We make industrial motors for machine builders and need an AC servo motor with a shaft oil seal and an absolute encoder. It drives feed axes and rotary tables directly. The axes are horizontal, so no brake is needed. Oil splashes the shaft end from the machine's side, and coolant reaches the rest.

The motor bolts to an existing machine plate, takes keyless clamping hubs, and uses our present amplifier and cables: a four-pin shell size 22 power plug and a ten-way round encoder plug, both from above.

We expect 6,000 a year. Longer and shorter motors on the same flange will follow. Tooling must pay back within two years, and assembly is by hand on fixtures.

| Need | Target or limit |
|---|---|
| Output | 3 kW at 1000 r/min: 28.6 N m continuous, 85.9 N m peak; 1500 r/min top speed |
| Supply | 200 V class, three-phase; 13 A continuous, 42 A peak |
| Shaft load | 2058 N radial at the tip, 980 N axial |
| Bearing life | 15,000 h at that radial load and 1000 r/min |
| Machine seat | 176 mm square; pilot 114.3 mm, 0/-0.025; four M12 on a 200 mm circle |
| Shaft end | 35 mm, +0.010/0; 79 mm from the mounting face, at least 70 mm plain |
| Length behind the mounting face | 200 mm at most |
| Height above the axis | 160 mm at most |
| Mass | 20 kg at most |
| Protection | IP67, except where the shaft passes |
| Cooling | still air up to 40 °C, no fan |
| Position | 22 bits a turn; turns counted with the power off |
| Works cost | 420 euro at most |

**Design reasoning**

**What the shaft end asks for**

The hardest load is 2058 N at the tip, 79 mm in front of the mounting face. With bearing centres 19 and 124 mm behind the face, the front bearing carries 2058 × 203/105 = 3980 N and the rear one 2058 × 98/105 = 1920 N. The plain 35 mm end sees 2058 × 74/4209 = 36 MPa of bending at its root and 10 MPa of torsion at peak torque. The circlip groove governs: 2058 × 86.5/5177 = 34 MPa, or about 110 MPa with its notch factor of 3.3. C45 bears some 220 MPa in rotating bending.

**A wide, short motor**

The flange fixes a 176 mm square, so I use its width. The stator is 166 mm outside and 118 mm in the bore, with a 70 mm stack. Continuous torque then asks for a gap shear of 28.6/(2π × 0.059² × 0.07) = 19 kPa; whether still air allows that is open. A 90 mm bore at the same shear needs a 120 mm stack. That makes the motor about 228 mm long, over the 200 mm limit.

Both bearings reach inside the coil heads, end insulators included: the front one by 13 mm, the rear one by 6 mm. Outside the heads they would bring the length to 198 mm and use up nearly all the room.

**Twelve teeth, wound before the ring closes**

Each tooth is a separate stack of 140 sheets, wound alone with 72 turns of 1.18 mm wire. Stacked square, the wires need 72 × 1.28² = 118 mm² of a 122 mm² window. A one-piece stator wound by needle needs a free lane in each slot. A 3 mm lane in a slot about 21 mm wide takes 14 % of the copper room, and that room is not there.

The wound teeth close into a ring by tongue and groove and are laser-welded in notches on the outer rim. One sheet serves every tooth, so one progressive die makes them all. Folded polyester liners insulate the slots, and moulded PPS pieces insulate the ends.

**Ten poles that do not cog in step**

Twenty crowned magnets, 30 × 35 × 6 mm, sit on the flats of a laminated core. Twelve teeth and ten poles cog 60 times a turn, every 6°. The two magnet rows are therefore staggered by 3°, half a period. The rear half of the core is the same sheet turned over, so the stagger needs no second die.

At 1500 r/min a magnet pulls outward with 0.0405 × 0.055 × 157² = 55 N, or 0.05 MPa on its bond. Adhesive holds several MPa, so with a 0.3 mm glass band it is enough, and 0.7 mm of running gap remains.

**An aluminium frame that outgrows its stator**

The frame is extruded 6063-T6, sawn to 90 mm. A cast frame would need a new die for each motor length; the extrusion needs only another saw setting. This choice follows from the cost target.

It is shrunk on at 120 °C with 0.09 mm of interference. Aluminium outgrows steel by about 0.0018 mm/K at this diameter, so the grip is gone 50 K above room temperature. A fit of 0.18 mm would only move that point to about 120 °C. Instead, three 4 × 24 mm pins lie half in the frame and half in the stator. At peak torque each takes 85.9/(3 × 0.083) = 345 N, about 9 MPa on the frame. Retaining compound fills the joint.

**Bearings and the seal holder**

A 6308 in front and a 6206 behind, with ratings of about 42 and 20 kN, last (42/3.98)³ × 10⁶/60,000 = 19,600 h and (20/1.92)³ × 10⁶/60,000 = 18,800 h. The front bearing locates the shaft. The rear one slides under a 120 N wave washer, and an O-ring in its seat resists creep.

The front bearing's outer ring is clamped between a lip of the front bracket and the seal holder. A separate keeper plate behind the bearing has no place, because the bracket's hub ends 1 mm from the rotor. The holder's four M4 screws, at 1.5 N m, give about 7.5 kN against 980 N of outward thrust. The oil seal's spring side faces the machine, where the oil is.

**Castings to suit the tooling money**

The front bracket, rear bracket and connector box are gravity die-cast in A356. Their dies cost less than pressure dies, and the thick flange casts sound. The seal holder, encoder base and encoder cover have thin walls and serve every motor length, so they are pressure die-cast in A380. Fitting faces are machined.

The front bracket's M8 heads sit 1.5 mm below the mounting face. The frame's relieved corners leave more than 12 mm round each M12 centre for bolt heads.

**Power leads and seals**

Four copper bars in a moulded ring join the coils inside the rear coil heads. Each phase has two parallel pairs of coils, so a coil carries 6.5 A. Three 2.5 mm² leads rise through a window in the rear bracket to the power receptacle, with slack for soldering. The earth lead ends on a bare spot face.

O-rings seal the round joints and flat gaskets seal the box and both receptacles. Screw holes are blind or lie outside the seals.

**An encoder on its own bearings**

A disc mounted directly on the motor shaft would save two bearings, but it would follow the shaft's run-out and thermal growth. The encoder is therefore a separate unit with its own spindle, driven by a cross coupling with sprung jaws. Steel and aluminium differ by about 0.1 mm over 105 mm when 80 K warm. An evenly warm motor draws the dogs apart by that much; where the shaft is hotter than the housing they close up, and they have 0.4 mm at their tips.

Two read heads on opposite sides of a 512-line disc cancel its run-out. Dividing each line by 8192 gives 22 bits. Magnetic sensors count turns on the amplifier's battery.

**Order of assembly and service**

1. Wind the teeth, close and weld the ring, solder the coil ends and varnish.
2. Shrink on the frame, fit the pins, then skim the bracket seats, which shrinking has stretched.
3. Build the rotor, balance it and press on the rear bearing.
4. Clamp the front bearing in its bracket, press it on the shaft, set the circlip through the holder's bore, and press the seal into the holder.
5. Guide the rotor into the stator between centres, so that the magnets cannot pull it against the bore.
6. Fit the rear bracket, box, receptacle and encoder.

The encoder comes off by its screws without removing the rear bracket. Its coupling fits one way only. The cover's harness is long enough to lay the cover aside.

**Check against the brief**

- Continuous and peak torque at the supply's current: to be tested. Estimates are 29 N m at 13 A and 92 N m at 42 A. The continuous margin is thin: a field calculation must confirm it before release, or the stack must grow.
- Top speed on the 200 V supply: to be tested. Back-EMF at 1500 r/min is 28.6 × 157/(3 × 13) × √3 = 199 V, so torque there depends on field weakening by the amplifier. The buyer has to say if it can; if not, fewer turns are needed, and more than 13 A.
- Shaft load: met, about 110 of 220 MPa at the circlip groove; thrust is held both ways.
- Bearing life: met, about 18,800 h against 15,000 h at the rear bearing, the shorter-lived of the two.
- Machine seat and shaft end: met, drawn to the brief's limits, with 73 mm plain (70 asked). Pilot and shaft end need gauging on every motor.
- Length: met, 178.7 of 200 mm with the label.
- Height: met, 142.2 of 160 mm with the cap.
- Mass: to be weighed; estimate 17.4 kg.
- IP67: to be tested. MS3102A is not a sealed class; a sealed receptacle with the same insert must replace it.
- Cooling: to be tested. Copper loss is 12 × 6.5² × 0.34 = 172 W. About 0.15 m² of surface at 10 W/m²K sheds only 90 W at 60 K, so the machine plate must take the other 82 W and the iron loss. That path is to be worked out, with the buyer's plate; if it falls short, the stack must lengthen.
- Position: to be tested.
- Cables and amplifier: the receptacles match. The encoder's pin order and protocol aren't set yet; the buyer must supply them.
- Cost and tooling payback: not costed; both need quotes before release. The extruded frame, gravity dies, single tooth sheet and catalogue bearings serve it.

Some weak spots stay open. The rotor may stand 0.13 mm off centre, by estimate, out of a 0.7 mm gap. The steel beside the tooth joints runs near 1.9 T, also by estimate. Both belong in the field calculation. The stator welds lie 5 mm from the end insulators, so the effect of their heat is to be tested. Only screws locate the connector box and the encoder board; the board carries the read heads, so it needs dowels or a setting fixture.

design.py (build123d, millimetres) builds the pieces and their assembly, and ends with product, the parts list, where each made piece names the folder of its shop programs. Its other words: bodies: what moves as one, the first standing still; joins: how the copies of a body hold; joints: a tree, each at 0 in the pose drawn; flexible: thin and springy; cables: drawn only; order: each copy with the way it comes from, and how far; show: about six seconds of the product at work; stands: false if it is held, hung or bolted down; mounted: what a wall, door or bench holds; in_place: wound, tied or threaded where it sits; carries: the load of its use; yearly: how many are made in a year; spec: the ratings, loads, sizes and flows of such a product; drives: what moves each axis; tolerances: datums, sizes and fits that matter, by piece. Part 1 of 3:

FILE: design.py
"""AC servo motor, 3 kW at 1000 r/min, 176 mm flange, with oil seal and absolute encoder.

Pieces on the motor's axis are built along z: the flange face is z = 0, the shaft points to +z, and +y is up.
"""

import math

from build123d import *
from build123d.topology import topo_explore_connected_faces


# ---- Castings
STOCK, GRAVITY_STOCK = 0.6, 1.2  # left on faces that are machined: of pressure die castings, and of gravity die castings
DRAFT = 1.5  # outside faces and bores
CORE_DRAFT = 3  # ribs, bosses and pockets
ROOT_R = 1  # where ribs and bosses meet a wall
LEAD = 0.5  # lead-in chamfers
EDGE_BREAK = 0.3  # of the cut edges that a hand meets
FIT = 0.04  # a spigot's play, taken off the spigot

# ---- Flange; mates with a 176 mm servo seat: pilot 114.3 0/-0.025, four M12 bolts on a circle of 200
FLANGE = 176
FLANGE_T = 18
LAND_H, LAND_BLEND = 2, 10  # the land that meets the frame stands behind the corners of the flange
FLANGE_CORNERS = 230
MOUNT_CIRCLE, MOUNT_HOLE = 200, 13.5
PILOT_D, PILOT_H, PILOT_LIMITS = 114.29, 3, (114.275, 114.3)
TIE_R, TIE_ANGLE, TIE_HOLE = 92, 60, 9  # the M8 screws of both brackets
TIE_DEPTH = 21  # of their threads in the frame
NOTCH_W, NOTCH_FLOOR = 19.5, -11.5
DOWEL_D, DOWEL_L, DOWEL_ANGLE = 4, 12, 210  # clocks each bracket to the frame
DOWEL_FIT, DOWEL_PLAY = 0.02, 0.2  # tight in the frame, free in the brackets
FRONT_WALL, FRONT_WEB = -8, -10.5  # inner faces of the front bracket
FRONT_HUB_R, FRONT_RIB, FRONT_RIB_END = 53.5, 4, -14.5
FRONT_LIP_D, FRONT_LIP_T = 80, 3  # the front bearing stands on it

# ---- Seal holder; its spigot clamps the outer ring of the front bearing
HOLDER_D, HOLDER_SEAT_D, HOLDER_SEAT_Z = 108.8, 109.5, -5
HOLDER_BACK = HOLDER_SEAT_Z + 0.3  # it bears on the bearing, also on the narrowest, and not on the floor of its seat
HOLDER_LAND_Z = -2.5  # where the land on its rim ends
HOLDER_FIT = 0.15  # play of its rim and its spigot: the seal lies within 0.08 of the axis
HOLDER_SPIGOT_BORE, HOLDER_LIP_D, HOLDER_LIP_Z = 82, 54, -6.5
POCKET_R0, POCKET_R1, POCKET_SPOKE, POCKET_RIB, POCKET_DEPTH, POCKET_DRAFT = 34, 51, 22, 2.5, 4.5, 22
KEEPER_SCREW_R, KEEPER_SCREW_ANGLE = 49.5, 45
HOLDER_NOTCH_W = 12
HOLDER_NOTCH_FLOOR = -0.3  # low heads leave thick floors under the screws, which have thread lock and are tightened to 1.5 N m
SEAL_D, SEAL_W, SEAL_FACE = 62, 7, 2.5  # shaft seal 40 x 62 x 7; its spring side faces the load, whose oil it keeps out
SEAL_FIT = 0.25  # its rubber case is over size, as DIN 3760 has it
M4_HOLE = 4.5

# ---- O-rings of 2 mm cord, squeezed by a sixth and greased
CORD, GLAND_DEPTH, GLAND_W = 2, 1.65, 2.7
HOLDER_CORD, HOLDER_GLAND_DEPTH, HOLDER_GLAND_W = 1.5, 1.15, 2  # a thinner one lies round the seal holder's spigot, inside its screws
CREEP_GLAND_DEPTH = 1.75  # one in the seat of the rear bearing lets its outer ring slide, but not creep round
SPIGOT_L, GLAND_AT = 5, 1  # a sealed spigot's length, and the land between its root and its groove

# ---- Frame
FRAME = 175
FRAME_FRONT, FRAME_BACK = -FLANGE_T - LAND_H, -110
FRAME_MIDDLE = (FRAME_FRONT + FRAME_BACK) / 2
RELIEF, RELIEF_FLAT = 57.5, 66  # the corner reliefs: their walls, and where the 45 degree flat leaves them
TOP_FLAT, TOP_RIB, TOP_RIB_PITCH, TOP_RIB_FIRST = 9, 2.5, 8, 15.5
GROOVE_FROM, GROOVE_TO = 30.5, 39.5
EYE_Y, EYE_PITCH, EYE_DEPTH, EYE_SINK = 77.5, 24, 13.5, 9.5  # for M8 eye bolts to DIN 580: shank 13, collar 20
FRONT_BORE, REAR_BORE = 164, 170  # the stator's pins pass through the rear one
STATOR_FIT = 0.09  # the frame is shrunk on at 120 C, over retaining compound, which keeps the joint shut when the warm frame outgrows the steel
STATOR_PIN_D, STATOR_PIN_L, STATOR_PIN_R, STATOR_PIN_TEETH = 4, 24, 82.6, (0, 4, 8)
STATOR_PIN_HOLE, STATOR_PIN_BEAD, STATOR_LEAD = 4.1, 3.5, 1

# ---- Rear bracket
BACK = -140
REAR_DRAFT, REAR_COVE = 2, 12
REAR_WALL, REAR_ROOM_R, REAR_HUB_R, REAR_RIB, REAR_RIB_END, REAR_BOSS_END = -133.5, 79.5, 36, 3, -130.5, -128.5
ENCODER_PILOT_D = 52
PAD_W, PAD_Y = 84, 88  # the pad stands above the frame, so that the box seats on it alone
REBATE_W, REBATE_Y, REBATE_Z = 43, 85, -137.5  # in the rear edge, between the feet of the box
WINDOW_W, WINDOW_L, WINDOW_R, WINDOW_Z, WINDOW_DEPTH = 26, 16, 5, -123, 12  # way of the power leads
EARTH_R, EARTH_Z, EARTH_SPOT_D = 44, -129.3, 12  # the earth lug's seat is spot-faced and left bare

# ---- Connector box; its own z is up, and its x is the motor's axis
BOX_Z = -115
BOX, BOX_H, BOX_DRAFT = 44, 31.8, 2
BOX_ROOM_D, BOX_FLOOR, POWER_SEAT_D = 33, 4, 40
FOOT_W, FOOT_H, FOOT_FROM, FOOT_TO, FOOT_BLEND = 83, 7.5, -24.5, 3, 8
FOOT_SCREW_Y, FOOT_SCREW_X, FOOT_HOLE, SPOT_D, SPOT_DEPTH = 37, (-19.5, -1.5), 5.5, 12, 1
GASKET_T, GASKET_GAP, GASKET_WEB = 1, 0.8, 4
POWER_FLANGE, POWER_FLANGE_T, POWER_HOLES = 41, 2.5, 31.75  # receptacle MS3102A22-22P
POWER_BARREL_D, POWER_BARREL_H = 34.9, 21.2
POWER_BACK_D, POWER_PIN_R, POWER_CUP_END, POWER_KEY_ANGLE = 31.7, 7.5, -13, 90
CAP_FIT = 0.1  # of both dust caps

# ---- Shaft and bearings
SHAFT_D, SHAFT_END, SHAFT_STEP = 35, 79, 4
SHAFT_LIMITS = (SHAFT_D, SHAFT_D + 0.01)  # the keyless end takes a clamp coupling or a locking assembly
SEAT_FIT = 0.01
FRONT_SEAT_LIMITS, REAR_SEAT_LIMITS = (40.002, 40.013), (30.002, 30.011)  # the bearings' seats are k5 on the shaft, and H6 in the brackets
FRONT_BEARING, FRONT_BEARING_Z = (40, 90, 23), -30.5
REAR_BEARING, REAR_BEARING_Z = (30, 62, 16), -132  # 6206
CLIP_T, CLIP_GROOVE_D, CLIP_GROOVE_W = 1.75, 37.5, 1.85  # DIN 471
WAVE, WAVE_H = (52.3, 61.6, 0.7), 2.8
SEAL_TRACK_D = 39.96  # the front bearing passes over it without scoring it
FRONT_SHOULDER_D, COLLAR_D, CORE_SEAT_D, REAR_SHOULDER_D = 52, 58, 50, 37
KEY_W, KEY_H, KEY_L, KEY_DEPTH = 14, 9, 56, 5.5  # DIN 6885
KEY_SEAT_W, KEY_SEAT_L = KEY_W - 0.04, KEY_L + 0.2  # P9
BALANCE_D, BALANCE_T, BALANCE_FIT = 100, 5, 0.08

# ---- Oldham coupling of the encoder
SHAFT_DOGS, SPINDLE_DOGS = {90: 4, 270: 7}, {0: 3, 180: 6}  # angle and width: they differ, so that it goes together one way only
DOG_D, DOG_BORE, DOG_H, DOG_LEAD, DOG_TAPER = 28, 19, 4.6, 0.9, 30
COUPLING_T, COUPLING_PLAY, COUPLING_BORE, COUPLING_RIB, COUPLING_FINGER = 4, 0.5, 6, 2, 1.5
JAW_T, JAW_ROOT, JAW_END, JAW_GAP, JAW_PAD, JAW_LEAD = 1.2, 5.5, 13.4, 0.3, 1, 0.8
JAW_FIT = 0.1  # each jaw is sprung so far by its dog, at the pad on its tip, and presses with 7 to 10 N: no backlash, warm or worn

# ---- Stator and rotor: 12 teeth, 10 poles; with the magnets at 100 C they give 29 N m at 13 A and 92 at 42 A
LAMINATION, STACK, STACK_FRONT = 0.5, 70, -34.5
STACK_BACK, STACK_MIDDLE = STACK_FRONT - STACK, STACK_FRONT - STACK / 2
LAYERS = round(STACK / LAMINATION)
TEETH, FIRST_TOOTH = 12, 15
SLOT_ANGLE = 180 / TEETH  # from a tooth to the middle of the slot beside it
STATOR_R, BORE_R, YOKE_X, SHOE_X, TOOTH_W = 83, 59, 73.2, 61, 14
SHOE_Y, SHOE_SLOPE = 13, 15
JOINT_R, TONGUE_R, PEG_X, PEG_HOLE = 79.5, 1.5, 73.7, 2.5
LINER_T, LINER_GAP, LINER_TIP, FLAP_R = 0.25, 0.05, 15.9, 61
LINER_CUFF, FLAP_CUFF = 2.5, 8  # how far the liner, and its flap between the phases, stand out of the stack
BRIDGE_T, BRIDGE_R, CHEEK_T = 4, 1.5, 1.7
INNER_CHEEK, OUTER_CHEEK = (30.4, 14, 9), (38.6, 17.3, 13)  # width, height, corner
WIRE_D, TURNS = 1.18, 72  # 1.28 over the enamel; ten layers hold 75 turns
POLES, MAGNET_ROWS, STAGGER = 10, 2, 3
CORE_FLAT, MAGNET_W, MAGNET_T, MAGNET_EDGE, BAND_T = 52, 30, 6, 3.4, 0.3
CORE_HOLE_D, CORE_HOLE_R = 6, 36

# ---- Connection ring: it lies inside the rear coil heads, and its flange on the inner cheeks
RING_Z = STACK_BACK - INNER_CHEEK[1]
RING_R, RING_FLANGE, RING_FLOOR, RING_WALL, RING_DEPTH = 61.5, 1.5, 1.8, 2, 5.5
RING_KEY_W, RING_KEY_H, CLIP_POST = 2.8, 1.3, (3, 2, 4)
BAR_T, BAR_H, BAR_PITCH, BAR_PLAY = 1, 3.5, 3.6, 0.2  # the bars lie 2 below the walls between them
BAR_R = {name: 45 + k * BAR_PITCH for k, name in enumerate(("U", "V", "W", "star"))}
FORK_W, FORK_H = 6, 9
TAPS = {"U": (0, 7), "V": (3, 8), "W": (-1, 4), "star": (-3, -2, 1, 2, 5, 6)}  # the coils that end on each bar
LEAD_ANGLE, LEAD_D, LEAD_CORE = {"U": 60, "V": 90, "W": 120}, 3, 2  # where the power leads leave the bars

# ---- Encoder
ENCODER_END = -178.5
BASE_BACK, COVER_FLANGE_BACK = -147, -154
OCTAGON, OCTAGON_SIDE = 84, 55
ENCODER_SCREW_R, BASE_SCREW_ANGLE, COVER_SCREW_ANGLE, COVER_NOTCH_W = 45, 51, 35, 9
CUP_R, CUP_EDGE, PAD_BLEND = 39.5, 3, 4
CUP_BORE, CUP_END_T = 70, 3
PRY_W, PRY_R, PRY_H, PRY_ANGLES = 10, 38.5, 1.8, (180, 270)  # notches for a blade, under the cover's flange
SIGNAL_Z, SIGNAL_Y, SIGNAL_PAD_W = -166.5, 41, 26
SIGNAL_FLANGE, SIGNAL_FLANGE_T, SIGNAL_HOLES, SIGNAL_BARREL_D, SIGNAL_BARREL_H = 23.5, 2.5, 18, 16, 9.9
SIGNAL_HOLE, SIGNAL_HOLE_DEPTH, SIGNAL_SEAT_D, SIGNAL_BACK = 14.4, 9, 21, -9.5
SIGNAL_GASKET_BORE = 15.8  # leaves the squeezed rubber room round the receptacle
BASE_ROOM_R, BASE_ROOM_Z, BASE_HUB_R = 21, -143, 11.5
SMALL_BEARING, SMALL_FLANGE, SMALL_BEARING_FACES = (8, 16, 5), (18, 1.1), (-140, -156)  # two F688, with their flanges outward
HUB_FRONT, HUB_END = SMALL_BEARING_FACES[0] - SMALL_FLANGE[1], SMALL_BEARING_FACES[1] + SMALL_FLANGE[1]
SMALL_WAVE, SMALL_WAVE_H = (8.2, 11, 0.15), 1  # preloads the two bearings
JOURNAL_D, SMALL_SHOULDER_D, STUB_D, STUB_FIT = 7.995, 10.4, 7, 0.03  # the stub stays tight in the warm aluminium hub
POST_D, POST_R, POST_ANGLES, BOARD_Z = 6, 25.5, (30, 150, 270), -163
BOARD_D, BOARD_T, M25_HOLE = 59, 1.6, 2.7
DISC_Z, DISC_D, DISC_BORE, DISC_T, DISC_SEAT_D, DISC_SEAT_T, DISC_FIT = -159.5, 42, 14, 1, 24, 1.5, 0.1  # the warm boss stays clear of the glass
LINES, OPTICS_R = 512, 16.7  # two heads read the disc on opposite sides, which cancels its run-out
TURN_MAGNET_D, TURN_MAGNET_T, SPINDLE_END = 5, 2, -161
TURN_SENSOR_R = 4.5  # one turn sensor lies on the axis, the other well outside the magnet's rim, where the radial field reverses
HEADER_Y = -10  # on the board

# ---- Labels
LABEL_T, SIDE_LABEL, CAP_LABEL, CAP_LABEL_Y = 0.2, (27, 25), (20, 18), -3.5


def polar(r, angle):
    return r * math.cos(math.radians(angle)), r * math.sin(math.radians(angle))


def four(r, angle):
    """Four places, a quarter turn apart."""
    return [polar(r, angle + 90 * k) for k in range(4)]


def square(side):
    return [(x * side / 2, y * side / 2) for x, y in ((1, 1), (-1, 1), (-1, -1), (1, -1))]


def lean(depth, angle=DRAFT):
    """How far a drafted wall moves over its depth."""
    return abs(depth) * math.tan(math.radians(angle))


def tooth_angle(k):
    return FIRST_TOOTH + k * 360 / TEETH


def profile(points, plane=Plane.XZ):
    """A closed outline through points; a third number rounds that corner. On XZ it is the section of a round piece."""
    with BuildSketch() as outline:
        with BuildLine():
            Polyline(*[p[:2] for p in points], close=True)
        make_face()
        for x, y, radius in (p for p in points if len(p) > 2):
            fillet(outline.vertices().sort_by_distance((x, y, 0))[0], radius)
    return plane * outline.sketch


def inside_corners(part, radii, depths):
    """The hollow edges that lie in a ring about the axis."""
    ring = part.edges().filter_by_position(Axis.Z, *depths).filter_by(lambda edge: radii[0] < math.hypot((edge @ 0.5).X, (edge @ 0.5).Y) < radii[1])
    return ring.filter_by(lambda edge: len(topo_explore_connected_faces(edge)) == 2 and edge.is_interior)


def faces_at(part, z):
    """The faces that lie across the axis at z."""
    return part.faces().filter_by(Plane.XY).filter_by_position(Axis.Z, z - 0.01, z + 0.01)


def rims(part, *levels):
    """The edges that stand out round these faces."""
    return [edge for z in levels for face in faces_at(part, z) for edge in face.outer_wire().edges() if not edge.is_interior]


def sealed_spigot(bore, root, way):
    """Outline of a spigot with its O-ring groove, from its root to its end; way is 1 toward +z, or -1."""
    r, floor = (bore - FIT) / 2, gland_d(bore) / 2
    steps = [(r, 0), (r, GLAND_AT), (floor, GLAND_AT), (floor, GLAND_AT + GLAND_W), (r, GLAND_AT + GLAND_W), (r, SPIGOT_L - LEAD), (r - LEAD, SPIGOT_L)]
    return [(x, root + way * z) for x, z in steps]


def gland_d(bore):
    return bore - 2 * GLAND_DEPTH


def ring_bore(bore):
    """The stock O-ring for a sealed spigot: the next half millimetre under its groove."""
    return math.floor(2 * gland_d(bore)) / 2


def drilled(d, depth, point=140):
    """A blind hole below z = 0, with the point of its drill."""
    with BuildPart() as hole:
        revolve(profile([(0, 0), (d / 2, 0), (d / 2, -depth), (0, -depth - lean(d / 2, 90 - point / 2))]), Axis.Z)
    return hole.part


PITCH = {2.5: 0.45, 3: 0.5, 4: 0.7, 5: 0.8, 8: 1.25}


def tap_drill(d):
    """Diameter of the tap drill, and how far it runs past the thread."""
    return math.ceil((d - PITCH[d]) * 20 - 0.01) / 20, 2 * PITCH[d]


def tapped(d, depth):
    """A blind tapped hole below z = 0."""
    core, past = tap_drill(d)
    with BuildPart() as hole:
        add(drilled(core, depth + past))
        Cylinder(d / 2, depth, align=(Align.CENTER, Align.CENTER, Align.MAX))
    return hole.part


def on_face(z, points, back=False):
    """Places on a face across the axis, which looks forward, or back."""
    return [Pos(x, y, z) * Rot(180 * back, 0, 0) for x, y in points]


def on_top(y, points):
    """Places (x, z) on a face that looks up."""
    return [Pos(x, y, z) * Rot(-90, 0, 0) for x, z in points]


TIES = four(TIE_R, TIE_ANGLE)
MOUNTS = four(MOUNT_CIRCLE / 2, 45)
DOWEL_AT = polar(TIE_R, DOWEL_ANGLE)
EARTH_AT = (EARTH_R, 0)
# The two lifting eyes stand on one side, diagonally about its middle, so that the motor hangs level
EYES = [(-RELIEF, side * EYE_Y, FRAME_MIDDLE - side * EYE_PITCH / 2) for side in (1, -1)]
DOWEL_DEPTH = DOWEL_L / 2 + 1
KEEPER_SCREWS = four(KEEPER_SCREW_R, KEEPER_SCREW_ANGLE)
BASE_SCREWS = four(ENCODER_SCREW_R, BASE_SCREW_ANGLE)
COVER_SCREWS = four(ENCODER_SCREW_R, COVER_SCREW_ANGLE)
FOOT_SCREWS = [(x, side * FOOT_SCREW_Y) for side in (1, -1) for x in FOOT_SCREW_X]
FOOT_CORNERS = [(end, side) for side in (1, -1) for end in (-1, 1)]  # the way from each of these screws to its corner
PAD_SCREWS = [(y, BOX_Z + x) for x, y in FOOT_SCREWS]
SIGNAL_SCREWS = [(x, SIGNAL_Z + z) for x, z in square(SIGNAL_HOLES)]
POSTS = [polar(POST_R, angle) for angle in POST_ANGLES]
THREAD_DEPTH = {"hub": 10, "pad": 10.5, "rear wall": 7.5, "earth": 7, "box": 8, "signal": 4.4, "post": 5.5}
FRONT_BEARING_FACE = FRONT_BEARING_Z + FRONT_BEARING[2]
REAR_BEARING_FACE = REAR_BEARING_Z + REAR_BEARING[2]
FRONT_HUB_END = FRONT_BEARING_Z - FRONT_LIP_T
FRONT_BEARING_MIDDLE = FRONT_BEARING_Z + FRONT_BEARING[2] / 2
REAR_BEARING_MIDDLE = REAR_BEARING_Z + REAR_BEARING[2] / 2
WAVE_Z = REAR_BEARING_Z - WAVE_H
STATOR_BORE = 2 * STATOR_R - STATOR_FIT
STATOR_PINS = [polar(STATOR_PIN_R, tooth_angle(k)) for k in STATOR_PIN_TEETH]
STATOR_PIN_Z = STACK_BACK + STATOR_LEAD
STATOR_PIN_DEPTH = STATOR_PIN_Z + STATOR_PIN_L - FRAME_BACK


# ---------------------------------------------------------------- Housing
def body_outline(blend, edge):
    """The square with four relieved corners, which frame and rear bracket share."""
    half = FRAME / 2
    corner = [(half, RELIEF, edge), (RELIEF_FLAT, RELIEF, blend), (RELIEF, RELIEF_FLAT, blend), (RELIEF, half, edge)]
    return profile([(*Vector(x, y).rotate(Axis.Z, 90 * k),)[:2] + (r,) for k in range(4) for x, y, r in corner], Plane.XY)


def front_bracket_casting():
    stock = GRAVITY_STOCK
    rear, face, seat, shoulder, hub_end = FRAME_FRONT - stock, stock, HOLDER_SEAT_Z + stock, FRONT_BEARING_Z + stock, FRONT_HUB_END - stock
    spigot_end, rim, room = rear - SPIGOT_L, FRONT_BORE / 2 + stock, FRONT_BORE / 2 - 4
    lip, bore, recess, pilot = FRONT_LIP_D / 2, FRONT_BEARING[1] / 2 - stock, HOLDER_SEAT_D / 2 - stock, PILOT_D / 2 + stock
    with BuildPart() as bracket:
        with BuildSketch(Plane.XY.offset(rear)) as outline:
            Rectangle(FLANGE, FLANGE)
            Circle(FLANGE_CORNERS / 2, mode=Mode.INTERSECT)
            fillet(outline.vertices(), 3)
        extrude(amount=face - rear, taper=DRAFT)
        Cylinder(rim - 1, 2 * FLANGE, mode=Mode.SUBTRACT)
        revolve(profile([
            (lip, shoulder), (bore - lean(seat - shoulder), shoulder), (bore, seat), (recess, seat), (recess + lean(8), PILOT_H + stock),
            (pilot - lean(PILOT_H), PILOT_H + stock), (pilot, face), (rim, face), (rim, rear), (rim - lean(SPIGOT_L), spigot_end),
            (room, spigot_end), (room - lean(spigot_end - FRONT_WALL, CORE_DRAFT), FRONT_WALL, 2), (pilot + 5, FRONT_WALL, 3), (pilot + 1, FRONT_WEB, 3),
            (FRONT_HUB_R + lean(hub_end - FRONT_WEB, CORE_DRAFT), FRONT_WEB, 1.5), (FRONT_HUB_R, hub_end), (lip - lean(shoulder - hub_end, CORE_DRAFT), hub_end)]), Axis.Z)
        with BuildSketch(Plane.XY.offset(FRONT_WALL + 1)):  # ribs
            with PolarLocations((FRONT_HUB_R + room) / 2, 8):
                Rectangle(room - FRONT_HUB_R + 4, FRONT_RIB + 1)
        extrude(amount=FRONT_RIB_END - FRONT_WALL - 1, taper=CORE_DRAFT)
        fillet(inside_corners(bracket.part, (FRONT_HUB_R - 2, room + 2), (hub_end - 1, FRONT_WALL + 0.1)), ROOT_R)
        # notches for the screw heads, each open to its side
        with BuildSketch(Plane.XY.offset(face)):
            with PolarLocations(0, 4):
                SlotCenterPoint((TIES[0][0], TIES[0][1] + NOTCH_W), TIES[0], NOTCH_W)
        extrude(amount=NOTCH_FLOOR - face, taper=CORE_DRAFT, mode=Mode.SUBTRACT)
        with BuildSketch(Plane.XY.offset(face)):
            with Locations(MOUNTS):
                Circle(MOUNT_HOLE / 2 - stock)
        extrude(amount=rear - face, taper=DRAFT, mode=Mode.SUBTRACT)
    return bracket.part


# The turned outlines run from the outside in, or from a bore's mouth to its end.
FRONT_FACE_TURNED = [(FLANGE_CORNERS / 2 + 2, 0), (PILOT_D / 2, 0), (PILOT_D / 2, PILOT_H - LEAD), (PILOT_D / 2 - LEAD, PILOT_H)]
FRONT_RECESS_TURNED = [(HOLDER_SEAT_D / 2 + 0.3, PILOT_H), (HOLDER_SEAT_D / 2, PILOT_H - 0.3), (HOLDER_SEAT_D / 2, HOLDER_SEAT_Z)]
FRONT_SPIGOT_TURNED = [(FLANGE_CORNERS / 2 + 2, FRAME_FRONT), *sealed_spigot(FRONT_BORE, FRAME_FRONT, -1)]


def front_seat_turned():
    """The gland of the seal holder's O-ring, and behind it the seat of the bearing."""
    seat, gland, floor = FRONT_BEARING[1] / 2, FRONT_BEARING[1] / 2 + HOLDER_GLAND_DEPTH, HOLDER_SEAT_Z - HOLDER_GLAND_W
    return [(gland + 0.3, HOLDER_SEAT_Z), (gland, HOLDER_SEAT_Z - 0.3), (gland, floor), (seat + 0.3, floor), (seat, floor - LEAD), (seat, FRONT_BEARING_Z), (FRONT_LIP_D / 2 - 1, FRONT_BEARING_Z)]


def make_front_bracket():
    out = FLANGE_CORNERS / 2 + 2
    with BuildPart() as bracket:
        add(front_bracket_casting())
        revolve(profile([(0, 10), (out, 10), *FRONT_FACE_TURNED, *FRONT_RECESS_TURNED, *front_seat_turned(), (FRONT_LIP_D / 2 - 1, FRONT_HUB_END), (BORE_R, FRONT_HUB_END),
                         (BORE_R, FRAME_FRONT - SPIGOT_L), *FRONT_SPIGOT_TURNED[::-1], (out, -40), (0, -40)]), Axis.Z, mode=Mode.SUBTRACT)
        with BuildSketch(Plane.XY.offset(FRAME_FRONT)):  # the corners are set back, and seat the heads of the mounting bolts
            with PolarLocations(0, 4):
                add(profile([(FLANGE, RELIEF), (FLANGE, FLANGE), (RELIEF, FLANGE), (RELIEF, RELIEF_FLAT, LAND_BLEND), (RELIEF_FLAT, RELIEF, LAND_BLEND)], Plane.XY))
        extrude(amount=LAND_H, mode=Mode.SUBTRACT)
        for places, d in ((MOUNTS, MOUNT_HOLE), (TIES, TIE_HOLE)):
            with Locations(places):
                Hole(d / 2)
        mouths = bracket.edges().filter_by(GeomType.CIRCLE).filter_by(lambda edge: math.isclose(edge.radius, MOUNT_HOLE / 2))
        chamfer([*rims(bracket.part, 0, -FLANGE_T, FRAME_FRONT), *mouths], EDGE_BREAK)
        with Locations(on_face(HOLDER_SEAT_Z, KEEPER_SCREWS)):
            add(tapped(4, THREAD_DEPTH["hub"]), mode=Mode.SUBTRACT)
        with Locations(on_face(FRAME_FRONT, [DOWEL_AT], back=True)):
            add(drilled(DOWEL_D + DOWEL_PLAY, DOWEL_DEPTH), mode=Mode.SUBTRACT)
    return bracket.part


def holder_cores():
    """The spokes are cored out from behind"""
    with BuildPart() as cores:
        with BuildSketch(Plane.XY.offset(HOLDER_LIP_Z)):
            with PolarLocations(POCKET_R0 + 2.5, 4, KEEPER_SCREW_ANGLE):
                SlotOverall(POCKET_SPOKE - 2, 6, rotation=90)
        extrude(amount=-HOLDER_LIP_Z - 0.5, taper=CORE_DRAFT)
        fillet(cores.edges().group_by(Axis.Z)[-1], 1)
    return cores.part


def seal_holder_casting():
    back, end, floor = HOLDER_BACK - STOCK, FRONT_BEARING_FACE - STOCK, SEAL_FACE - SEAL_W + STOCK
    rim, spigot, bore, seat, lip = HOLDER_SEAT_D / 2 + STOCK, FRONT_BEARING[1] / 2 + STOCK, HOLDER_SPIGOT_BORE / 2, SEAL_D / 2 - STOCK, HOLDER_LIP_D / 2
    with BuildPart() as holder:
        revolve(profile([(lip, HOLDER_LIP_Z), (bore - 0.5, HOLDER_LIP_Z), (bore, end), (spigot - lean(end - back), end), (spigot, back), (rim, back),
                         (rim - lean(HOLDER_LAND_Z - back), HOLDER_LAND_Z), (HOLDER_D / 2, HOLDER_LAND_Z), (HOLDER_D / 2 - lean(PILOT_H - HOLDER_LAND_Z), PILOT_H, 0.5),
                         (seat + lean(SEAL_W), PILOT_H), (seat, floor), (lip + lean(HOLDER_LIP_Z - floor, CORE_DRAFT), floor)]), Axis.Z)
        with BuildSketch(Plane.XY.offset(PILOT_H)) as pockets:
            Circle(POCKET_R1)
            Circle(POCKET_R0, mode=Mode.SUBTRACT)
            for width, angle in ((POCKET_RIB, 0), (POCKET_SPOKE, KEEPER_SCREW_ANGLE)):
                with PolarLocations(0, 2, angle, 180):
                    Rectangle(HOLDER_D, width, mode=Mode.SUBTRACT)
            fillet(pockets.vertices(), 3.2)
        extrude(amount=-POCKET_DEPTH, taper=POCKET_DRAFT, mode=Mode.SUBTRACT)
        fillet(holder.edges().filter_by_position(Axis.Z, PILOT_H - POCKET_DEPTH - 0.01, PILOT_H - POCKET_DEPTH + 0.01), 1)
        with BuildSketch(Plane.XY.offset(PILOT_H)):
            with PolarLocations(KEEPER_SCREW_R + 5, 4, KEEPER_SCREW_ANGLE):
                SlotCenterToCenter(10, HOLDER_NOTCH_W)
        extrude(amount=HOLDER_NOTCH_FLOOR - PILOT_H, taper=8, mode=Mode.SUBTRACT)
        add(holder_cores(), mode=Mode.SUBTRACT)
    return holder.part


def holder_back_turned():
    """The land on its rim, which centres it, and the spigot."""
    rim, spigot = (HOLDER_SEAT_D - HOLDER_FIT) / 2, (FRONT_BEARING[1] - HOLDER_FIT) / 2
    return [(rim, HOLDER_LAND_Z + 0.2), (rim, HOLDER_BACK + LEAD), (rim - LEAD, HOLDER_BACK), (spigot, HOLDER_BACK), (spigot, FRONT_BEARING_FACE + 0.3), (spigot - 0.3, FRONT_BEARING_FACE)]


HOLDER_SEAT_TURNED = [(SEAL_D / 2 + 0.3, PILOT_H), (SEAL_D / 2, PILOT_H - 0.8), (SEAL_D / 2, SEAL_FACE - SEAL_W), (HOLDER_LIP_D / 2 - 1, SEAL_FACE - SEAL_W)]


def make_seal_holder():
    back = holder_back_turned()
    with BuildPart() as holder:
        add(seal_holder_casting())
        revolve(profile([*back, (0, FRONT_BEARING_FACE), (0, -20), (HOLDER_D, -20), (HOLDER_D, back[0][1])]), Axis.Z, mode=Mode.SUBTRACT)
        revolve(profile([*HOLDER_SEAT_TURNED, (HOLDER_LIP_D / 2 - 1, PILOT_H)]), Axis.Z, mode=Mode.SUBTRACT)
        with Locations(KEEPER_SCREWS):
            Hole(M4_HOLE / 2)
    return holder.part


def frame_section():
    """The extruded section: the grooves' floors lie on one circle, so that the wall is even."""
    with BuildSketch() as grooves:
        Rectangle(2 * GROOVE_TO, FRAME + 2)
        Rectangle(2 * TOP_FLAT, FRAME + 2, mode=Mode.SUBTRACT)
        with Locations([(side * (TOP_RIB_FIRST + k * TOP_RIB_PITCH), 0) for side in (1, -1) for k in range(3)]):
            Rectangle(TOP_RIB, FRAME + 2, mode=Mode.SUBTRACT)
        with GridLocations(0, GROOVE_FROM + GROOVE_TO, 1, 2):
            Rectangle(FRAME + 2, GROOVE_TO - GROOVE_FROM)
        Circle(FRAME / 2, mode=Mode.SUBTRACT)
    with BuildSketch() as section:
        add(body_outline(1.5, 1.5))
        add(grooves.sketch, mode=Mode.SUBTRACT)
        fillet([v for v in section.vertices() if TOP_FLAT + 1 < min(abs(v.X), abs(v.Y)) < GROOVE_TO + 1], 0.5)
        Circle(FRONT_BORE / 2 - STOCK, mode=Mode.SUBTRACT)
        with Locations(STATOR_PINS):  # the pins' holes are drilled in these beads, and opened when the beads are bored away
            Circle(STATOR_PIN_BEAD)
        fillet([v for v in section.vertices() if any(math.dist((v.X, v.Y), pin) < STATOR_PIN_BEAD + 0.1 for pin in STATOR_PINS) and math.hypot(v.X, v.Y) > FRONT_BORE / 2 - STOCK - 0.01], 1.5)
    return section.sketch


FRAME_TURNED = [(REAR_BORE / 2 + 0.6, FRAME_BACK), (REAR_BORE / 2, FRAME_BACK + 1), (REAR_BORE / 2, STACK_BACK), (STATOR_R + LEAD, STACK_BACK), (STATOR_BORE / 2, STATOR_PIN_Z),
                (STATOR_BORE / 2, STACK_FRONT), (FRONT_BORE / 2, STACK_FRONT), (FRONT_BORE / 2, FRAME_FRONT - 1), (FRONT_BORE / 2 + 0.6, FRAME_FRONT)]


def make_frame():
    with BuildPart() as frame:
        extrude(Plane.XY.offset(FRAME_BACK) * frame_section(), amount=FRAME_FRONT - FRAME_BACK, dir=(0, 0, 1))
        revolve(profile([(0, FRAME_BACK), *FRAME_TURNED, (0, FRAME_FRONT)]), Axis.Z, mode=Mode.SUBTRACT)
        for z, back in ((FRAME_FRONT, False), (FRAME_BACK, True)):
            with Locations(on_face(z, TIES, back)):
                add(tapped(8, TIE_DEPTH), mode=Mode.SUBTRACT)
            with Locations(on_face(z, [DOWEL_AT], back)):
                add(drilled(DOWEL_D - DOWEL_FIT, DOWEL_DEPTH), mode=Mode.SUBTRACT)
        with Locations(on_face(FRAME_BACK, STATOR_PINS, back=True)):
            add(drilled(STATOR_PIN_HOLE, STATOR_PIN_DEPTH, 118), mode=Mode.SUBTRACT)
        with Locations([Pos(eye) * Rot(0, -90, 0) for eye in EYES]):
            add(tapped(8, EYE_DEPTH), mode=Mode.SUBTRACT)
            Cone(0, EYE_SINK / 2, EYE_SINK / 2, align=(Align.CENTER, Align.CENTER, Align.MAX), mode=Mode.SUBTRACT)
    return frame.part


def rear_bracket_casting():
    stock = GRAVITY_STOCK
    face, back, hub_end = FRAME_BACK + stock, BACK - stock, REAR_BEARING_FACE + 1 + stock
    spigot_end, rim, wall = face + SPIGOT_L, REAR_BORE / 2 + stock, REAR_ROOM_R + 4
    bore, pilot = REAR_BEARING[1] / 2 - stock, ENCODER_PILOT_D / 2 - stock
    with BuildPart() as bracket:
        extrude(Plane.XY.offset(face) * body_outline(REAR_COVE, 2), amount=face - back, dir=(0, 0, -1), taper=REAR_DRAFT)
        with BuildSketch(Plane.XY.offset(face)):  # the pad for the connector box
            with Locations((0, PAD_Y - 1)):
                Rectangle(PAD_W + 1, 5.4)
        extrude(amount=back - face, taper=1)
        with BuildSketch(Plane.XY.offset(REBATE_Z)):
            with Locations((0, REBATE_Y)):
                RectangleRounded(REBATE_W, 10, 1, align=(Align.CENTER, Align.MIN))
        extrude(amount=back - REBATE_Z, taper=-CORE_DRAFT, mode=Mode.SUBTRACT)
        Cylinder(wall - 1, 3 * FRAME, mode=Mode.SUBTRACT)
        revolve(profile([
            (pilot, back), (wall, back), (wall, face), (rim, face), (rim - lean(SPIGOT_L), spigot_end), (REAR_ROOM_R, spigot_end), (REAR_ROOM_R - lean(spigot_end - REAR_WALL), REAR_WALL, 2),
            (REAR_HUB_R + lean(hub_end - REAR_WALL, CORE_DRAFT), REAR_WALL, 1.5), (REAR_HUB_R, hub_end), (bore, hub_end), (bore - lean(hub_end - WAVE_Z), WAVE_Z + stock),
            (pilot + lean(WAVE_Z - back, CORE_DRAFT), WAVE_Z + stock)]), Axis.Z)
        # ribs, and bosses for the encoder's screws and the earth screw
        with BuildSketch(Plane.XY.offset(REAR_WALL - 1)):
            with PolarLocations((REAR_HUB_R + REAR_ROOM_R) / 2, 4, BASE_SCREW_ANGLE):
                Rectangle(REAR_ROOM_R - REAR_HUB_R + 4, REAR_RIB + 1)
            with PolarLocations((REAR_HUB_R + REAR_ROOM_R) / 2, 3, 180, 270):
                Rectangle(REAR_ROOM_R - REAR_HUB_R + 4, REAR_RIB + 1)
        extrude(amount=REAR_RIB_END - REAR_WALL + 1, taper=CORE_DRAFT)
        with BuildSketch(Plane.XY.offset(REAR_WALL - 1)):
            with PolarLocations(ENCODER_SCREW_R - 3, 4, BASE_SCREW_ANGLE):
                SlotCenterToCenter(6, 10)
            with Locations((EARTH_R - 3, 0)):
                SlotCenterToCenter(6, 10)
        extrude(amount=REAR_BOSS_END - REAR_WALL + 1, taper=CORE_DRAFT)
        fillet(inside_corners(bracket.part, (REAR_HUB_R - 2, REAR_ROOM_R + 0.5), (REAR_WALL - 0.5, hub_end)), ROOT_R)
    return bracket.part


REAR_SPIGOT_TURNED = [(FRAME * 0.62, FRAME_BACK), *sealed_spigot(REAR_BORE, FRAME_BACK, 1)]
REAR_SEAT_TURNED = [(REAR_BEARING[1] / 2 + LEAD, REAR_BEARING_FACE + 1), (REAR_BEARING[1] / 2, REAR_BEARING_FACE + LEAD), (REAR_BEARING[1] / 2, WAVE_Z), (ENCODER_PILOT_D / 2, WAVE_Z),
                    (ENCODER_PILOT_D / 2, BACK + 0.8), (ENCODER_PILOT_D / 2 + LEAD, BACK)]


def pad_face(bracket):
    return bracket.faces().filter_by(Plane.XZ).sort_by(Axis.Y)[-1]


def make_rear_bracket():
    out = REAR_SPIGOT_TURNED[0][0]
    with BuildPart() as bracket:
        add(rear_bracket_casting())
        revolve(profile([(0, -100), (out, -100), *REAR_SPIGOT_TURNED, (BORE_R, FRAME_BACK + SPIGOT_L), (BORE_R, REAR_BEARING_FACE + 1), *REAR_SEAT_TURNED,
                         (out, BACK), (out, BACK - 5), (0, BACK - 5)]), Axis.Z, mode=Mode.SUBTRACT)
        with Locations((0, 0, REAR_BEARING_MIDDLE)):
            Cylinder(REAR_BEARING[1] / 2 + CREEP_GLAND_DEPTH, GLAND_W, mode=Mode.SUBTRACT)
        with BuildSketch(Plane.XZ.offset(-PAD_Y)):
            Rectangle(FRAME, 2 * FRAME)
        extrude(amount=-5, mode=Mode.SUBTRACT)
        chamfer(rims(bracket.part, FRAME_BACK, BACK), EDGE_BREAK)
        chamfer(pad_face(bracket.part).edges().filter_by_position(Axis.Z, BACK + 1, FRAME_BACK - 1), EDGE_BREAK)
        with BuildSketch(Plane.XZ.offset(-PAD_Y)):
            with Locations((0, WINDOW_Z)):
                RectangleRounded(WINDOW_W, WINDOW_L, WINDOW_R)
        extrude(amount=WINDOW_DEPTH, mode=Mode.SUBTRACT)
        with Locations(TIES):
            Hole(TIE_HOLE / 2, depth=FRAME)
        with Locations(on_face(FRAME_BACK, [DOWEL_AT])):
            add(drilled(DOWEL_D + DOWEL_PLAY, DOWEL_DEPTH), mode=Mode.SUBTRACT)
        with Locations(on_top(PAD_Y, PAD_SCREWS)):
            add(tapped(5, THREAD_DEPTH["pad"]), mode=Mode.SUBTRACT)
        with Locations(on_face(BACK, BASE_SCREWS, back=True)):
            add(tapped(4, THREAD_DEPTH["rear wall"]), mode=Mode.SUBTRACT)
        with Locations(on_face(EARTH_Z, [EARTH_AT])):
            Cylinder(EARTH_SPOT_D / 2, REAR_BOSS_END - EARTH_Z + 2, align=(Align.CENTER, Align.CENTER, Align.MIN), mode=Mode.SUBTRACT)
            add(tapped(4, THREAD_DEPTH["earth"]), mode=Mode.SUBTRACT)
    return bracket.part


# ---------------------------------------------------------------- Connector box
WINDOW_X = WINDOW_Z - BOX_Z
BOX_GASKET = (WINDOW_L + 2 * GASKET_WEB, WINDOW_W + 2 * GASKET_WEB)


def connector_box_casting():
    stock = GRAVITY_STOCK
    with BuildPart() as box:
        with BuildSketch(Plane.XY.offset(-stock)):
            RectangleRounded(BOX, BOX, 2.5)
        extrude(amount=BOX_H + 2 * stock, taper=BOX_DRAFT)
        with BuildSketch(Plane.XY.offset(-stock)):
            with Locations([((FOOT_FROM + FOOT_TO) / 2, side * (FOOT_W + BOX - 3) / 4) for side in (1, -1)]):
                RectangleRounded(FOOT_TO - FOOT_FROM, (FOOT_W - BOX + 3) / 2, 1.5)
        extrude(amount=FOOT_H + stock, taper=BOX_DRAFT)
        # the blend from each foot up into the tower
        top = FOOT_H + FOOT_BLEND + 1
        root, wall = (BOX / 2 - lean(z + stock, BOX_DRAFT) for z in (FOOT_H, top))
        for side in (1, -1):
            blend = [(wall - 1, FOOT_H - 1), (root + FOOT_BLEND + 1, FOOT_H - 1), (root + FOOT_BLEND + 1, FOOT_H), (root, FOOT_H, FOOT_BLEND), (wall, top), (wall - 1, top)]
            extrude(profile([(side * y, *rest) for y, *rest in blend], Plane.YZ.offset(FOOT_TO - lean(FOOT_H + stock, BOX_DRAFT))), amount=FOOT_TO + BOX / 2 - 2.5, dir=(-1, 0, 0))
        with BuildSketch(Plane.XY.offset(BOX_H + stock)):
            Circle(BOX_ROOM_D / 2)
        extrude(amount=BOX_FLOOR - BOX_H - stock, taper=DRAFT, mode=Mode.SUBTRACT)
        fillet(box.edges().filter_by_position(Axis.Z, BOX_FLOOR - 0.01, BOX_FLOOR + 0.01), 1.5)
    return box.part


def make_connector_box():
    with BuildPart() as box:
        add(connector_box_casting())
        split(bisect_by=Plane.XY)
        split(bisect_by=Plane.XY.offset(BOX_H), keep=Keep.BOTTOM)
        with BuildSketch():  # seat of the gasket
            with Locations((WINDOW_X, 0)):
                RectangleRounded(BOX_GASKET[0] + 1, BOX_GASKET[1] + 1, WINDOW_R + GASKET_WEB)
        extrude(amount=GASKET_GAP, mode=Mode.SUBTRACT)
        with BuildSketch():
            with Locations((WINDOW_X, 0)):
                RectangleRounded(WINDOW_L, WINDOW_W, WINDOW_R)
        extrude(amount=BOX_FLOOR + 3, mode=Mode.SUBTRACT)
        with BuildSketch(Plane.XY.offset(FOOT_H - SPOT_DEPTH)):  # the screws' seats run out at the corners of the feet
            with Locations([(x + dx * SPOT_D / 2, y + dy * SPOT_D / 2) for (x, y), (dx, dy) in zip(FOOT_SCREWS, FOOT_CORNERS)]):
                RectangleRounded(2 * SPOT_D, 2 * SPOT_D, SPOT_D / 2)
        extrude(amount=2 * SPOT_DEPTH, mode=Mode.SUBTRACT)
        with Locations(FOOT_SCREWS):
            Hole(FOOT_HOLE / 2)
        with Locations((0, 0, BOX_H)):  # seat of the receptacle's gasket
            Hole(POWER_SEAT_D / 2, depth=GASKET_GAP)
        with Locations(on_face(BOX_H, square(POWER_HOLES))):
            add(tapped(3, THREAD_DEPTH["box"]), mode=Mode.SUBTRACT)
    return box.part


def make_box_gasket():
    with BuildPart() as gasket:
        with BuildSketch():
            RectangleRounded(*BOX_GASKET, WINDOW_R + GASKET_WEB)
            RectangleRounded(WINDOW_L, WINDOW_W, WINDOW_R, mode=Mode.SUBTRACT)
        extrude(amount=GASKET_T)
    return gasket.part


def round_gasket(seat, bore):
    with BuildPart() as gasket:
        with BuildSketch():
            Circle(seat / 2 - 0.3)
            Circle(bore / 2, mode=Mode.SUBTRACT)
        extrude(amount=GASKET_T)
    return gasket.part


def make_power_gasket():
    return round_gasket(POWER_SEAT_D, BOX_ROOM_D + 0.3)


def make_signal_gasket():
    return round_gasket(SIGNAL_SEAT_D, SIGNAL_GASKET_BORE)


def label(size, corner):
    with BuildPart() as film:
        with BuildSketch():
            RectangleRounded(*size, corner)
        extrude(amount=LABEL_T)
    return film.part


def make_side_label():
    return label(SIDE_LABEL, 2)


def make_cap_label():
    return label(CAP_LABEL, 0.5)


# ---------------------------------------------------------------- Rotor
SHAFT_FACE = REAR_BEARING_Z - LEAD  # where the dogs stand on the shaft
COUPLING_Z = SHAFT_FACE - COUPLING_PLAY - COUPLING_T
SPINDLE_FACE = COUPLING_Z - COUPLING_PLAY  # and on the encoder's spindle
BALANCE_Z = STACK_BACK - BALANCE_T
CLIP_Z = FRONT_BEARING_FACE


def shaft_outline():
    """From the output end to the dogs."""
    out, track, front, core, rear = sum(SHAFT_LIMITS) / 4, SEAL_TRACK_D / 2, (FRONT_BEARING[0] + SEAT_FIT) / 2, CORE_SEAT_D / 2, (REAR_BEARING[0] + SEAT_FIT) / 2
    return [(out - 1, SHAFT_END), (out, SHAFT_END - 1), (out, SHAFT_STEP + 1), (out + 1, SHAFT_STEP), (track - 1, SHAFT_STEP), (track, SHAFT_STEP - 1),
            (track, CLIP_Z + 1), (front, CLIP_Z + 1), (front, FRONT_BEARING_Z), (FRONT_SHOULDER_D / 2, FRONT_BEARING_Z), (FRONT_SHOULDER_D / 2, FRONT_BEARING_Z - 1.5), (COLLAR_D / 2 - LEAD, FRONT_BEARING_Z - 1.5),
            (COLLAR_D / 2, FRONT_BEARING_Z - 2), (COLLAR_D / 2, STACK_FRONT), (core, STACK_FRONT), (core, BALANCE_Z - LEAD), (core - LEAD, BALANCE_Z - 1.5),
            (REAR_SHOULDER_D / 2, BALANCE_Z - 1.5), (REAR_SHOULDER_D / 2, REAR_BEARING_FACE), (rear, REAR_BEARING_FACE), (rear, REAR_BEARING_Z), (rear - LEAD, SHAFT_FACE)]


CENTRE_D, CENTRE_DEPTH = 5, 2.5 / math.tan(math.radians(30))  # at both ends: it is ground, and guided into the stator, between centres
DOG_TIP = DOG_LEAD / math.tan(math.radians(DOG_TAPER))

def dogs(widths, root, way):
    """Two dogs that are left of a ring, with a lead-in on each flank; way is 1 toward +z, or -1."""
    tip = root + way * DOG_H
    with BuildPart() as pair:
        for angle, width in widths.items():
            flank = [(width / 2, root), (width / 2, tip - way * DOG_TIP), (width / 2 - DOG_LEAD, tip)]
            extrude(Rot(0, 0, angle) * profile(flank + [(-y, z) for y, z in flank[::-1]], Plane.YZ), amount=DOG_D, dir=polar(1, angle))
        revolve(profile([(DOG_BORE / 2, root), (DOG_D / 2, root), (DOG_D / 2, tip), (DOG_BORE / 2, tip)]), Axis.Z, mode=Mode.INTERSECT)
    return pair.part


def make_shaft():
    with BuildPart() as shaft:
        revolve(profile([(0, SHAFT_END - CENTRE_DEPTH), (CENTRE_D / 2, SHAFT_END), *shaft_outline(), (CENTRE_D / 2, SHAFT_FACE), (0, SHAFT_FACE + CENTRE_DEPTH)]), Axis.Z)
        add(dogs(SHAFT_DOGS, SHAFT_FACE, -1))
        with BuildSketch(Plane.XY.offset(CLIP_Z)):
            Circle(SEAL_D / 2)
            Circle(CLIP_GROOVE_D / 2, mode=Mode.SUBTRACT)
        extrude(amount=CLIP_GROOVE_W, mode=Mode.SUBTRACT)
        with BuildSketch(Plane.XZ.offset(KEY_DEPTH - CORE_SEAT_D / 2)):
            with Locations((0, STACK_MIDDLE)):
                SlotOverall(KEY_SEAT_L, KEY_SEAT_W, rotation=90)
        extrude(amount=-KEY_H, mode=Mode.SUBTRACT)
    return shaft.part


def pole_angles():
    """The poles lie half a stagger off the keyway: the rear half of the stack is turned over, which staggers the two rows."""
    return [90 + STAGGER / 2 + k * 360 / POLES for k in range(POLES)]


def rotor_rim():
    """Ten flats, with a ridge between each two that places the magnets."""
    half, top = MAGNET_W / 2 + 0.1, CORE_FLAT + 0.8
    flat = [(top, -half - 0.4), (CORE_FLAT, -half), (CORE_FLAT, half), (top, half + 0.4)]
    return [(*Vector(p).rotate(Axis.Z, angle),)[:2] for angle in pole_angles() for p in flat]


CORE_BORE, KEYWAY_W, KEYWAY_TO = CORE_SEAT_D + 0.06, KEY_W + 0.06, CORE_SEAT_D / 2 + 3.8
CORE_HOLES = four(CORE_HOLE_R, 45)


def make_rotor_lamination():
    with BuildPart() as lamination:
        with BuildSketch():
            Polygon(*rotor_rim(), align=None)
            Circle(CORE_BORE / 2, mode=Mode.SUBTRACT)
            Rectangle(KEYWAY_W, KEYWAY_TO, align=(Align.CENTER, Align.MIN), mode=Mode.SUBTRACT)
            with Locations(CORE_HOLES):
                Circle(CORE_HOLE_D / 2, mode=Mode.SUBTRACT)
        extrude(amount=LAMINATION)
    return lamination.part


def make_balance_ring():  # holds the stack against the collar; the rotor is balanced by drilling it, and at the front by putty in the core's holes
    bore, r = (CORE_SEAT_D - BALANCE_FIT) / 2, BALANCE_D / 2
    with BuildPart() as ring:
        revolve(profile([(bore, 0), (r, 0), (r, BALANCE_T), (bore + LEAD, BALANCE_T), (bore, BALANCE_T - LEAD)]), Axis.Z)
    return ring.part


def make_magnet():
    with BuildPart() as magnet:
        with BuildSketch():
            with BuildLine():
                ThreePointArc((MAGNET_EDGE, -MAGNET_W / 2), (MAGNET_T, 0), (MAGNET_EDGE, MAGNET_W / 2))
                Polyline((MAGNET_EDGE, MAGNET_W / 2), (0, MAGNET_W / 2), (0, -MAGNET_W / 2), (MAGNET_EDGE, -MAGNET_W / 2))
            make_face()
        extrude(amount=STACK / MAGNET_ROWS)
    return magnet.part


def make_magnet_band():
    with BuildPart() as band:
        with BuildSketch():
            Circle(CORE_FLAT + MAGNET_T + BAND_T)
            Circle(CORE_FLAT + MAGNET_T, mode=Mode.SUBTRACT)
        extrude(amount=STACK)
    return band.part


# ---------------------------------------------------------------- Stator
def stator_segment():
    """One tooth, along +x, with a tongue on one side of its yoke and a groove on the other."""
    half = SLOT_ANGLE
    shoe_tip = SHOE_X - lean(SHOE_Y - TOOTH_W / 2, SHOE_SLOPE)
    side = [(BORE_R - 5, SHOE_Y), (shoe_tip, SHOE_Y), (SHOE_X, TOOTH_W / 2, 0.3), (YOKE_X, TOOTH_W / 2, 0.3), (YOKE_X, lean(YOKE_X, half)), polar(STATOR_R + 10, half)]
    with BuildSketch() as segment:
        add(profile([(x, -y, *r) for x, y, *r in side] + side[::-1], Plane.XY))
        Circle(STATOR_R, mode=Mode.INTERSECT)
        Circle(BORE_R, mode=Mode.SUBTRACT)
        with Locations(polar(JOINT_R, half)):
            Circle(TONGUE_R)
        with Locations(polar(JOINT_R, -half)):
            Circle(TONGUE_R, mode=Mode.SUBTRACT)
        with Locations(polar(STATOR_R, half), polar(STATOR_R, -half)):  # room for the weld
            Circle(0.8, mode=Mode.SUBTRACT)
        with Locations((PEG_X, 0)):
            Circle(PEG_HOLE / 2, mode=Mode.SUBTRACT)
        with Locations((STATOR_PIN_R, 0)):  # behind the tooth, where the flux divides: it locates the tooth for winding, and takes a pin of the frame
            Circle(STATOR_PIN_HOLE / 2, mode=Mode.SUBTRACT)
    return segment.sketch


def make_stator_lamination():
    with BuildPart() as lamination:
        extrude(stator_segment(), amount=LAMINATION, dir=(0, 0, 1))
    return lamination.part


COIL_FROM, COIL_TO, COIL_CORE = SHOE_X + LINER_T, YOKE_X - LINER_T, TOOTH_W + 2 * LINER_T


def slot_y(x, off):
    """On the line that runs beside the middle of the slot, so far off it."""
    return lean(x, SLOT_ANGLE) - off / math.cos(math.radians(SLOT_ANGLE))


def coil_depth(x):
    """The winding fills its half of the slot, up to the liner's flap."""
    return slot_y(x, LINER_GAP + LINER_T) - COIL_CORE / 2


FLAP_TO = (YOKE_X - LINER_GAP * math.sin(math.radians(SLOT_ANGLE))) / math.cos(math.radians(SLOT_ANGLE)) - 2 * LINER_T * math.tan(math.radians(45 + SLOT_ANGLE / 2))


def make_slot_liner():
    """Lines shoe, tooth and yoke on the +y side. Its flap stands open for winding, and is then folded over the coil, between the phases"""
    t, y, top = LINER_T, TOOTH_W / 2, LINER_GAP + LINER_T
    end_out, end_in = ((*Vector(FLAP_R, -off).rotate(Axis.Z, SLOT_ANGLE),)[:2] for off in (LINER_GAP, top))
    outside = [(SHOE_X, LINER_TIP), (SHOE_X, y, 2 * t), (YOKE_X, y, 2 * t), (YOKE_X, slot_y(YOKE_X, LINER_GAP), 2 * t), end_out]
    inside = [end_in, (COIL_TO, slot_y(COIL_TO, top), t), (COIL_TO, y + t, t), (COIL_FROM, y + t, t), (COIL_FROM, LINER_TIP)]
    with BuildPart() as liner:
        extrude(profile(outside + inside, Plane.XY), amount=STACK / 2 + LINER_CUFF, both=True)
        with Locations(Rot(0, 0, SLOT_ANGLE) * Pos(FLAP_R, -LINER_GAP)):
            Box(FLAP_TO - FLAP_R, t, STACK + 2 * FLAP_CUFF, align=(Align.MIN, Align.MAX, Align.CENTER))
    return liner.part


def bridge_core():
    """The hollow under an insulator's bridge."""
    with BuildPart() as hollow:
        with BuildSketch():
            with Locations(((SHOE_X + YOKE_X - 1) / 2, 0)):
                RectangleRounded(YOKE_X - SHOE_X - 3, TOOTH_W - 4, 1.5)
        extrude(amount=BRIDGE_T - 2, taper=CORE_DRAFT)
    return hollow.part


def make_tooth_insulator():  # sits on the end of a tooth, and its peg in the tooth's hole; the liners' cuffs overlap its bridge and cheeks
    half = TOOTH_W / 2
    with BuildPart() as insulator:
        for x, (width, height, corner) in ((SHOE_X - CHEEK_T / 2, INNER_CHEEK), (YOKE_X + CHEEK_T / 2, OUTER_CHEEK)):
            with BuildSketch():
                with Locations((x, 0)):
                    Rectangle(CHEEK_T, width)
            extrude(amount=height, taper=0.8)
            fillet(insulator.edges().group_by(Axis.Z)[-1].filter_by(Axis.X), corner)
        extrude(profile([(-half, 0), (half, 0), (half, BRIDGE_T, BRIDGE_R), (-half, BRIDGE_T, BRIDGE_R)], Plane.YZ.offset(SHOE_X - 0.5)), amount=YOKE_X - SHOE_X + 1, dir=(1, 0, 0))
        add(bridge_core(), mode=Mode.SUBTRACT)
        with Locations((SHOE_X - CHEEK_T / 2, 0, INNER_CHEEK[1])):  # notch for a key of the connection ring
            Box(2 * CHEEK_T, RING_KEY_W + 0.2, 2 * (RING_KEY_H + 0.2), mode=Mode.SUBTRACT)
        with BuildSketch():
            with Locations((PEG_X, 0)):
                Circle(PEG_HOLE / 2 - 0.1)
        extrude(amount=-3, taper=2)
    return insulator.part


def make_coil():  # the turns are drawn as their envelope
    length, corner, depth = STACK + 2 * BRIDGE_T, BRIDGE_R + LINER_T, coil_depth(COIL_FROM)
    with BuildPart() as coil:
        with BuildSketch(Plane.YZ.offset(COIL_FROM)):
            RectangleRounded(COIL_CORE + 2 * depth, length + 2 * depth, corner + depth)
        extrude(amount=COIL_TO - COIL_FROM, taper=-SLOT_ANGLE)
        with BuildSketch(Plane.YZ):
            RectangleRounded(COIL_CORE, length, corner)
        extrude(amount=STATOR_R, mode=Mode.SUBTRACT)
        ends = coil.edges().group_by(Axis.X)
        fillet(ends[0] + ends[-1], WIRE_D / 2)
    return coil.part


def make_coil_end():  # the free end of a coil's wire, from its rear head across the connection ring, and through the fork of its bar
    x, z = COIL_FROM + 3, RING_Z - RING_FLANGE - WIRE_D / 2
    head = STACK_BACK - BRIDGE_T - coil_depth(x)
    with BuildPart() as wire:
        with BuildLine(Plane.XZ) as path:
            FilletPolyline((x, head), (x - lean(head - z, SLOT_ANGLE), z), (BAR_R["U"] - 1.5, z), radius=2)
        with BuildSketch(Plane(origin=path.line @ 0, z_dir=path.line % 0)):
            Circle(WIRE_D / 2)
        sweep()
    return wire.part


def forks(name):
    """Angle, slot and depth of the slot's floor, for each fork of a bar."""
    leads = [(LEAD_ANGLE[name], LEAD_CORE + 0.1, RING_DEPTH + (LEAD_D - LEAD_CORE) / 2)] if name in LEAD_ANGLE else []
    return sorted([(tooth_angle(k), WIRE_D + 0.05, RING_DEPTH) for k in TAPS[name]] + leads)


def bar_angle(name, length):
    return math.degrees(length / BAR_R[name])


def bar_arc(name):
    """It ends with its first and its last fork."""
    half = bar_angle(name, FORK_W / 2)
    return forks(name)[0][0] - half, forks(name)[-1][0] + half


def make_connection_ring():  # its flange lies on z = 0, and its four grooves open toward -z
    top, half, slope = -RING_FLANGE, (BAR_T + BAR_PLAY) / 2, lean(RING_DEPTH, 1)
    floor = top + RING_DEPTH
    inner, outer, front = BAR_R["U"] - half - RING_WALL, BAR_R["star"] + half + RING_WALL, floor + RING_FLOOR
    grooves = [p for r in BAR_R.values() for p in ((r - half - slope, top), (r - half, floor), (r + half, floor), (r + half + slope, top))]
    with BuildPart() as ring:
        revolve(profile([(inner, top), *grooves, (RING_R, top), (RING_R, 0), (outer + slope, 0, 0.4), (outer, front, 1), (inner + slope, front, 1)]), Axis.Z)
        with BuildSketch(Plane.XY.offset(floor)):  # a stop at each end of each bar
            with Locations([Rot(0, 0, end + side * bar_angle(name, 1.1)) * Pos(r, 0) for name, r in BAR_R.items() for end, side in zip(bar_arc(name), (-1, 1))]):
                Rectangle(BAR_PITCH / 2, 1.6)
        extrude(amount=-BAR_H, taper=1)
        with BuildSketch():  # three keys in the notches of the cheeks centre and clock it
            with PolarLocations((outer + SHOE_X - 1) / 2, 3, FIRST_TOOTH):
                Rectangle(SHOE_X - outer + 0.6, RING_KEY_W)
        extrude(amount=RING_KEY_H, taper=2)
        with BuildSketch(Plane.XY.offset(top)):  # each power lead is tied between two posts, which take its pull off the fork
            with Locations([Rot(0, 0, angle) * Pos(RING_R - 2, side * (LEAD_D + CLIP_POST[1]) / 2) for angle in LEAD_ANGLE.values() for side in (1, -1)]):
                RectangleRounded(*CLIP_POST[:2], 0.5)
        extrude(amount=-CLIP_POST[2], taper=1)
    return ring.part


def bus_bar(name):  # its edge lies on z = 0; its forks stand out of the ring toward -z, where an iron reaches them
    start, end = bar_arc(name)
    fork, angles = bar_angle(name, FORK_W), [angle for angle, _, _ in forks(name)]
    with BuildPart() as bar:
        with BuildSketch(Plane.XZ.rotated((0, 0, start))):
            with Locations((BAR_R[name], -FORK_H / 2)):
                Rectangle(BAR_T, FORK_H)
        revolve(axis=Axis.Z, revolution_arc=end - start)
        for a, b in zip(angles, angles[1:]):
            with BuildSketch(Plane.XZ.rotated((0, 0, a + fork / 2))):
                with Locations((BAR_R[name], -BAR_H - FORK_H / 2)):
                    Rectangle(BAR_PITCH, FORK_H)
            revolve(axis=Axis.Z, revolution_arc=b - a - fork, mode=Mode.SUBTRACT)
        fillet([edge for edge in bar.edges().filter_by(GeomType.LINE) if math.isclose((edge @ 0.5).Z, -BAR_H)], BAR_T / 2)
        for angle, slot, depth in forks(name):
            with BuildSketch(Plane.YZ.rotated((0, 0, angle))):
                with Locations((0, -depth - FORK_H / 2)):
                    SlotOverall(FORK_H, slot, rotation=90)
            extrude(amount=RING_R, mode=Mode.SUBTRACT)
    return bar.part


def make_u_bar():
    return bus_bar("U")


def make_v_bar():
    return bus_bar("V")
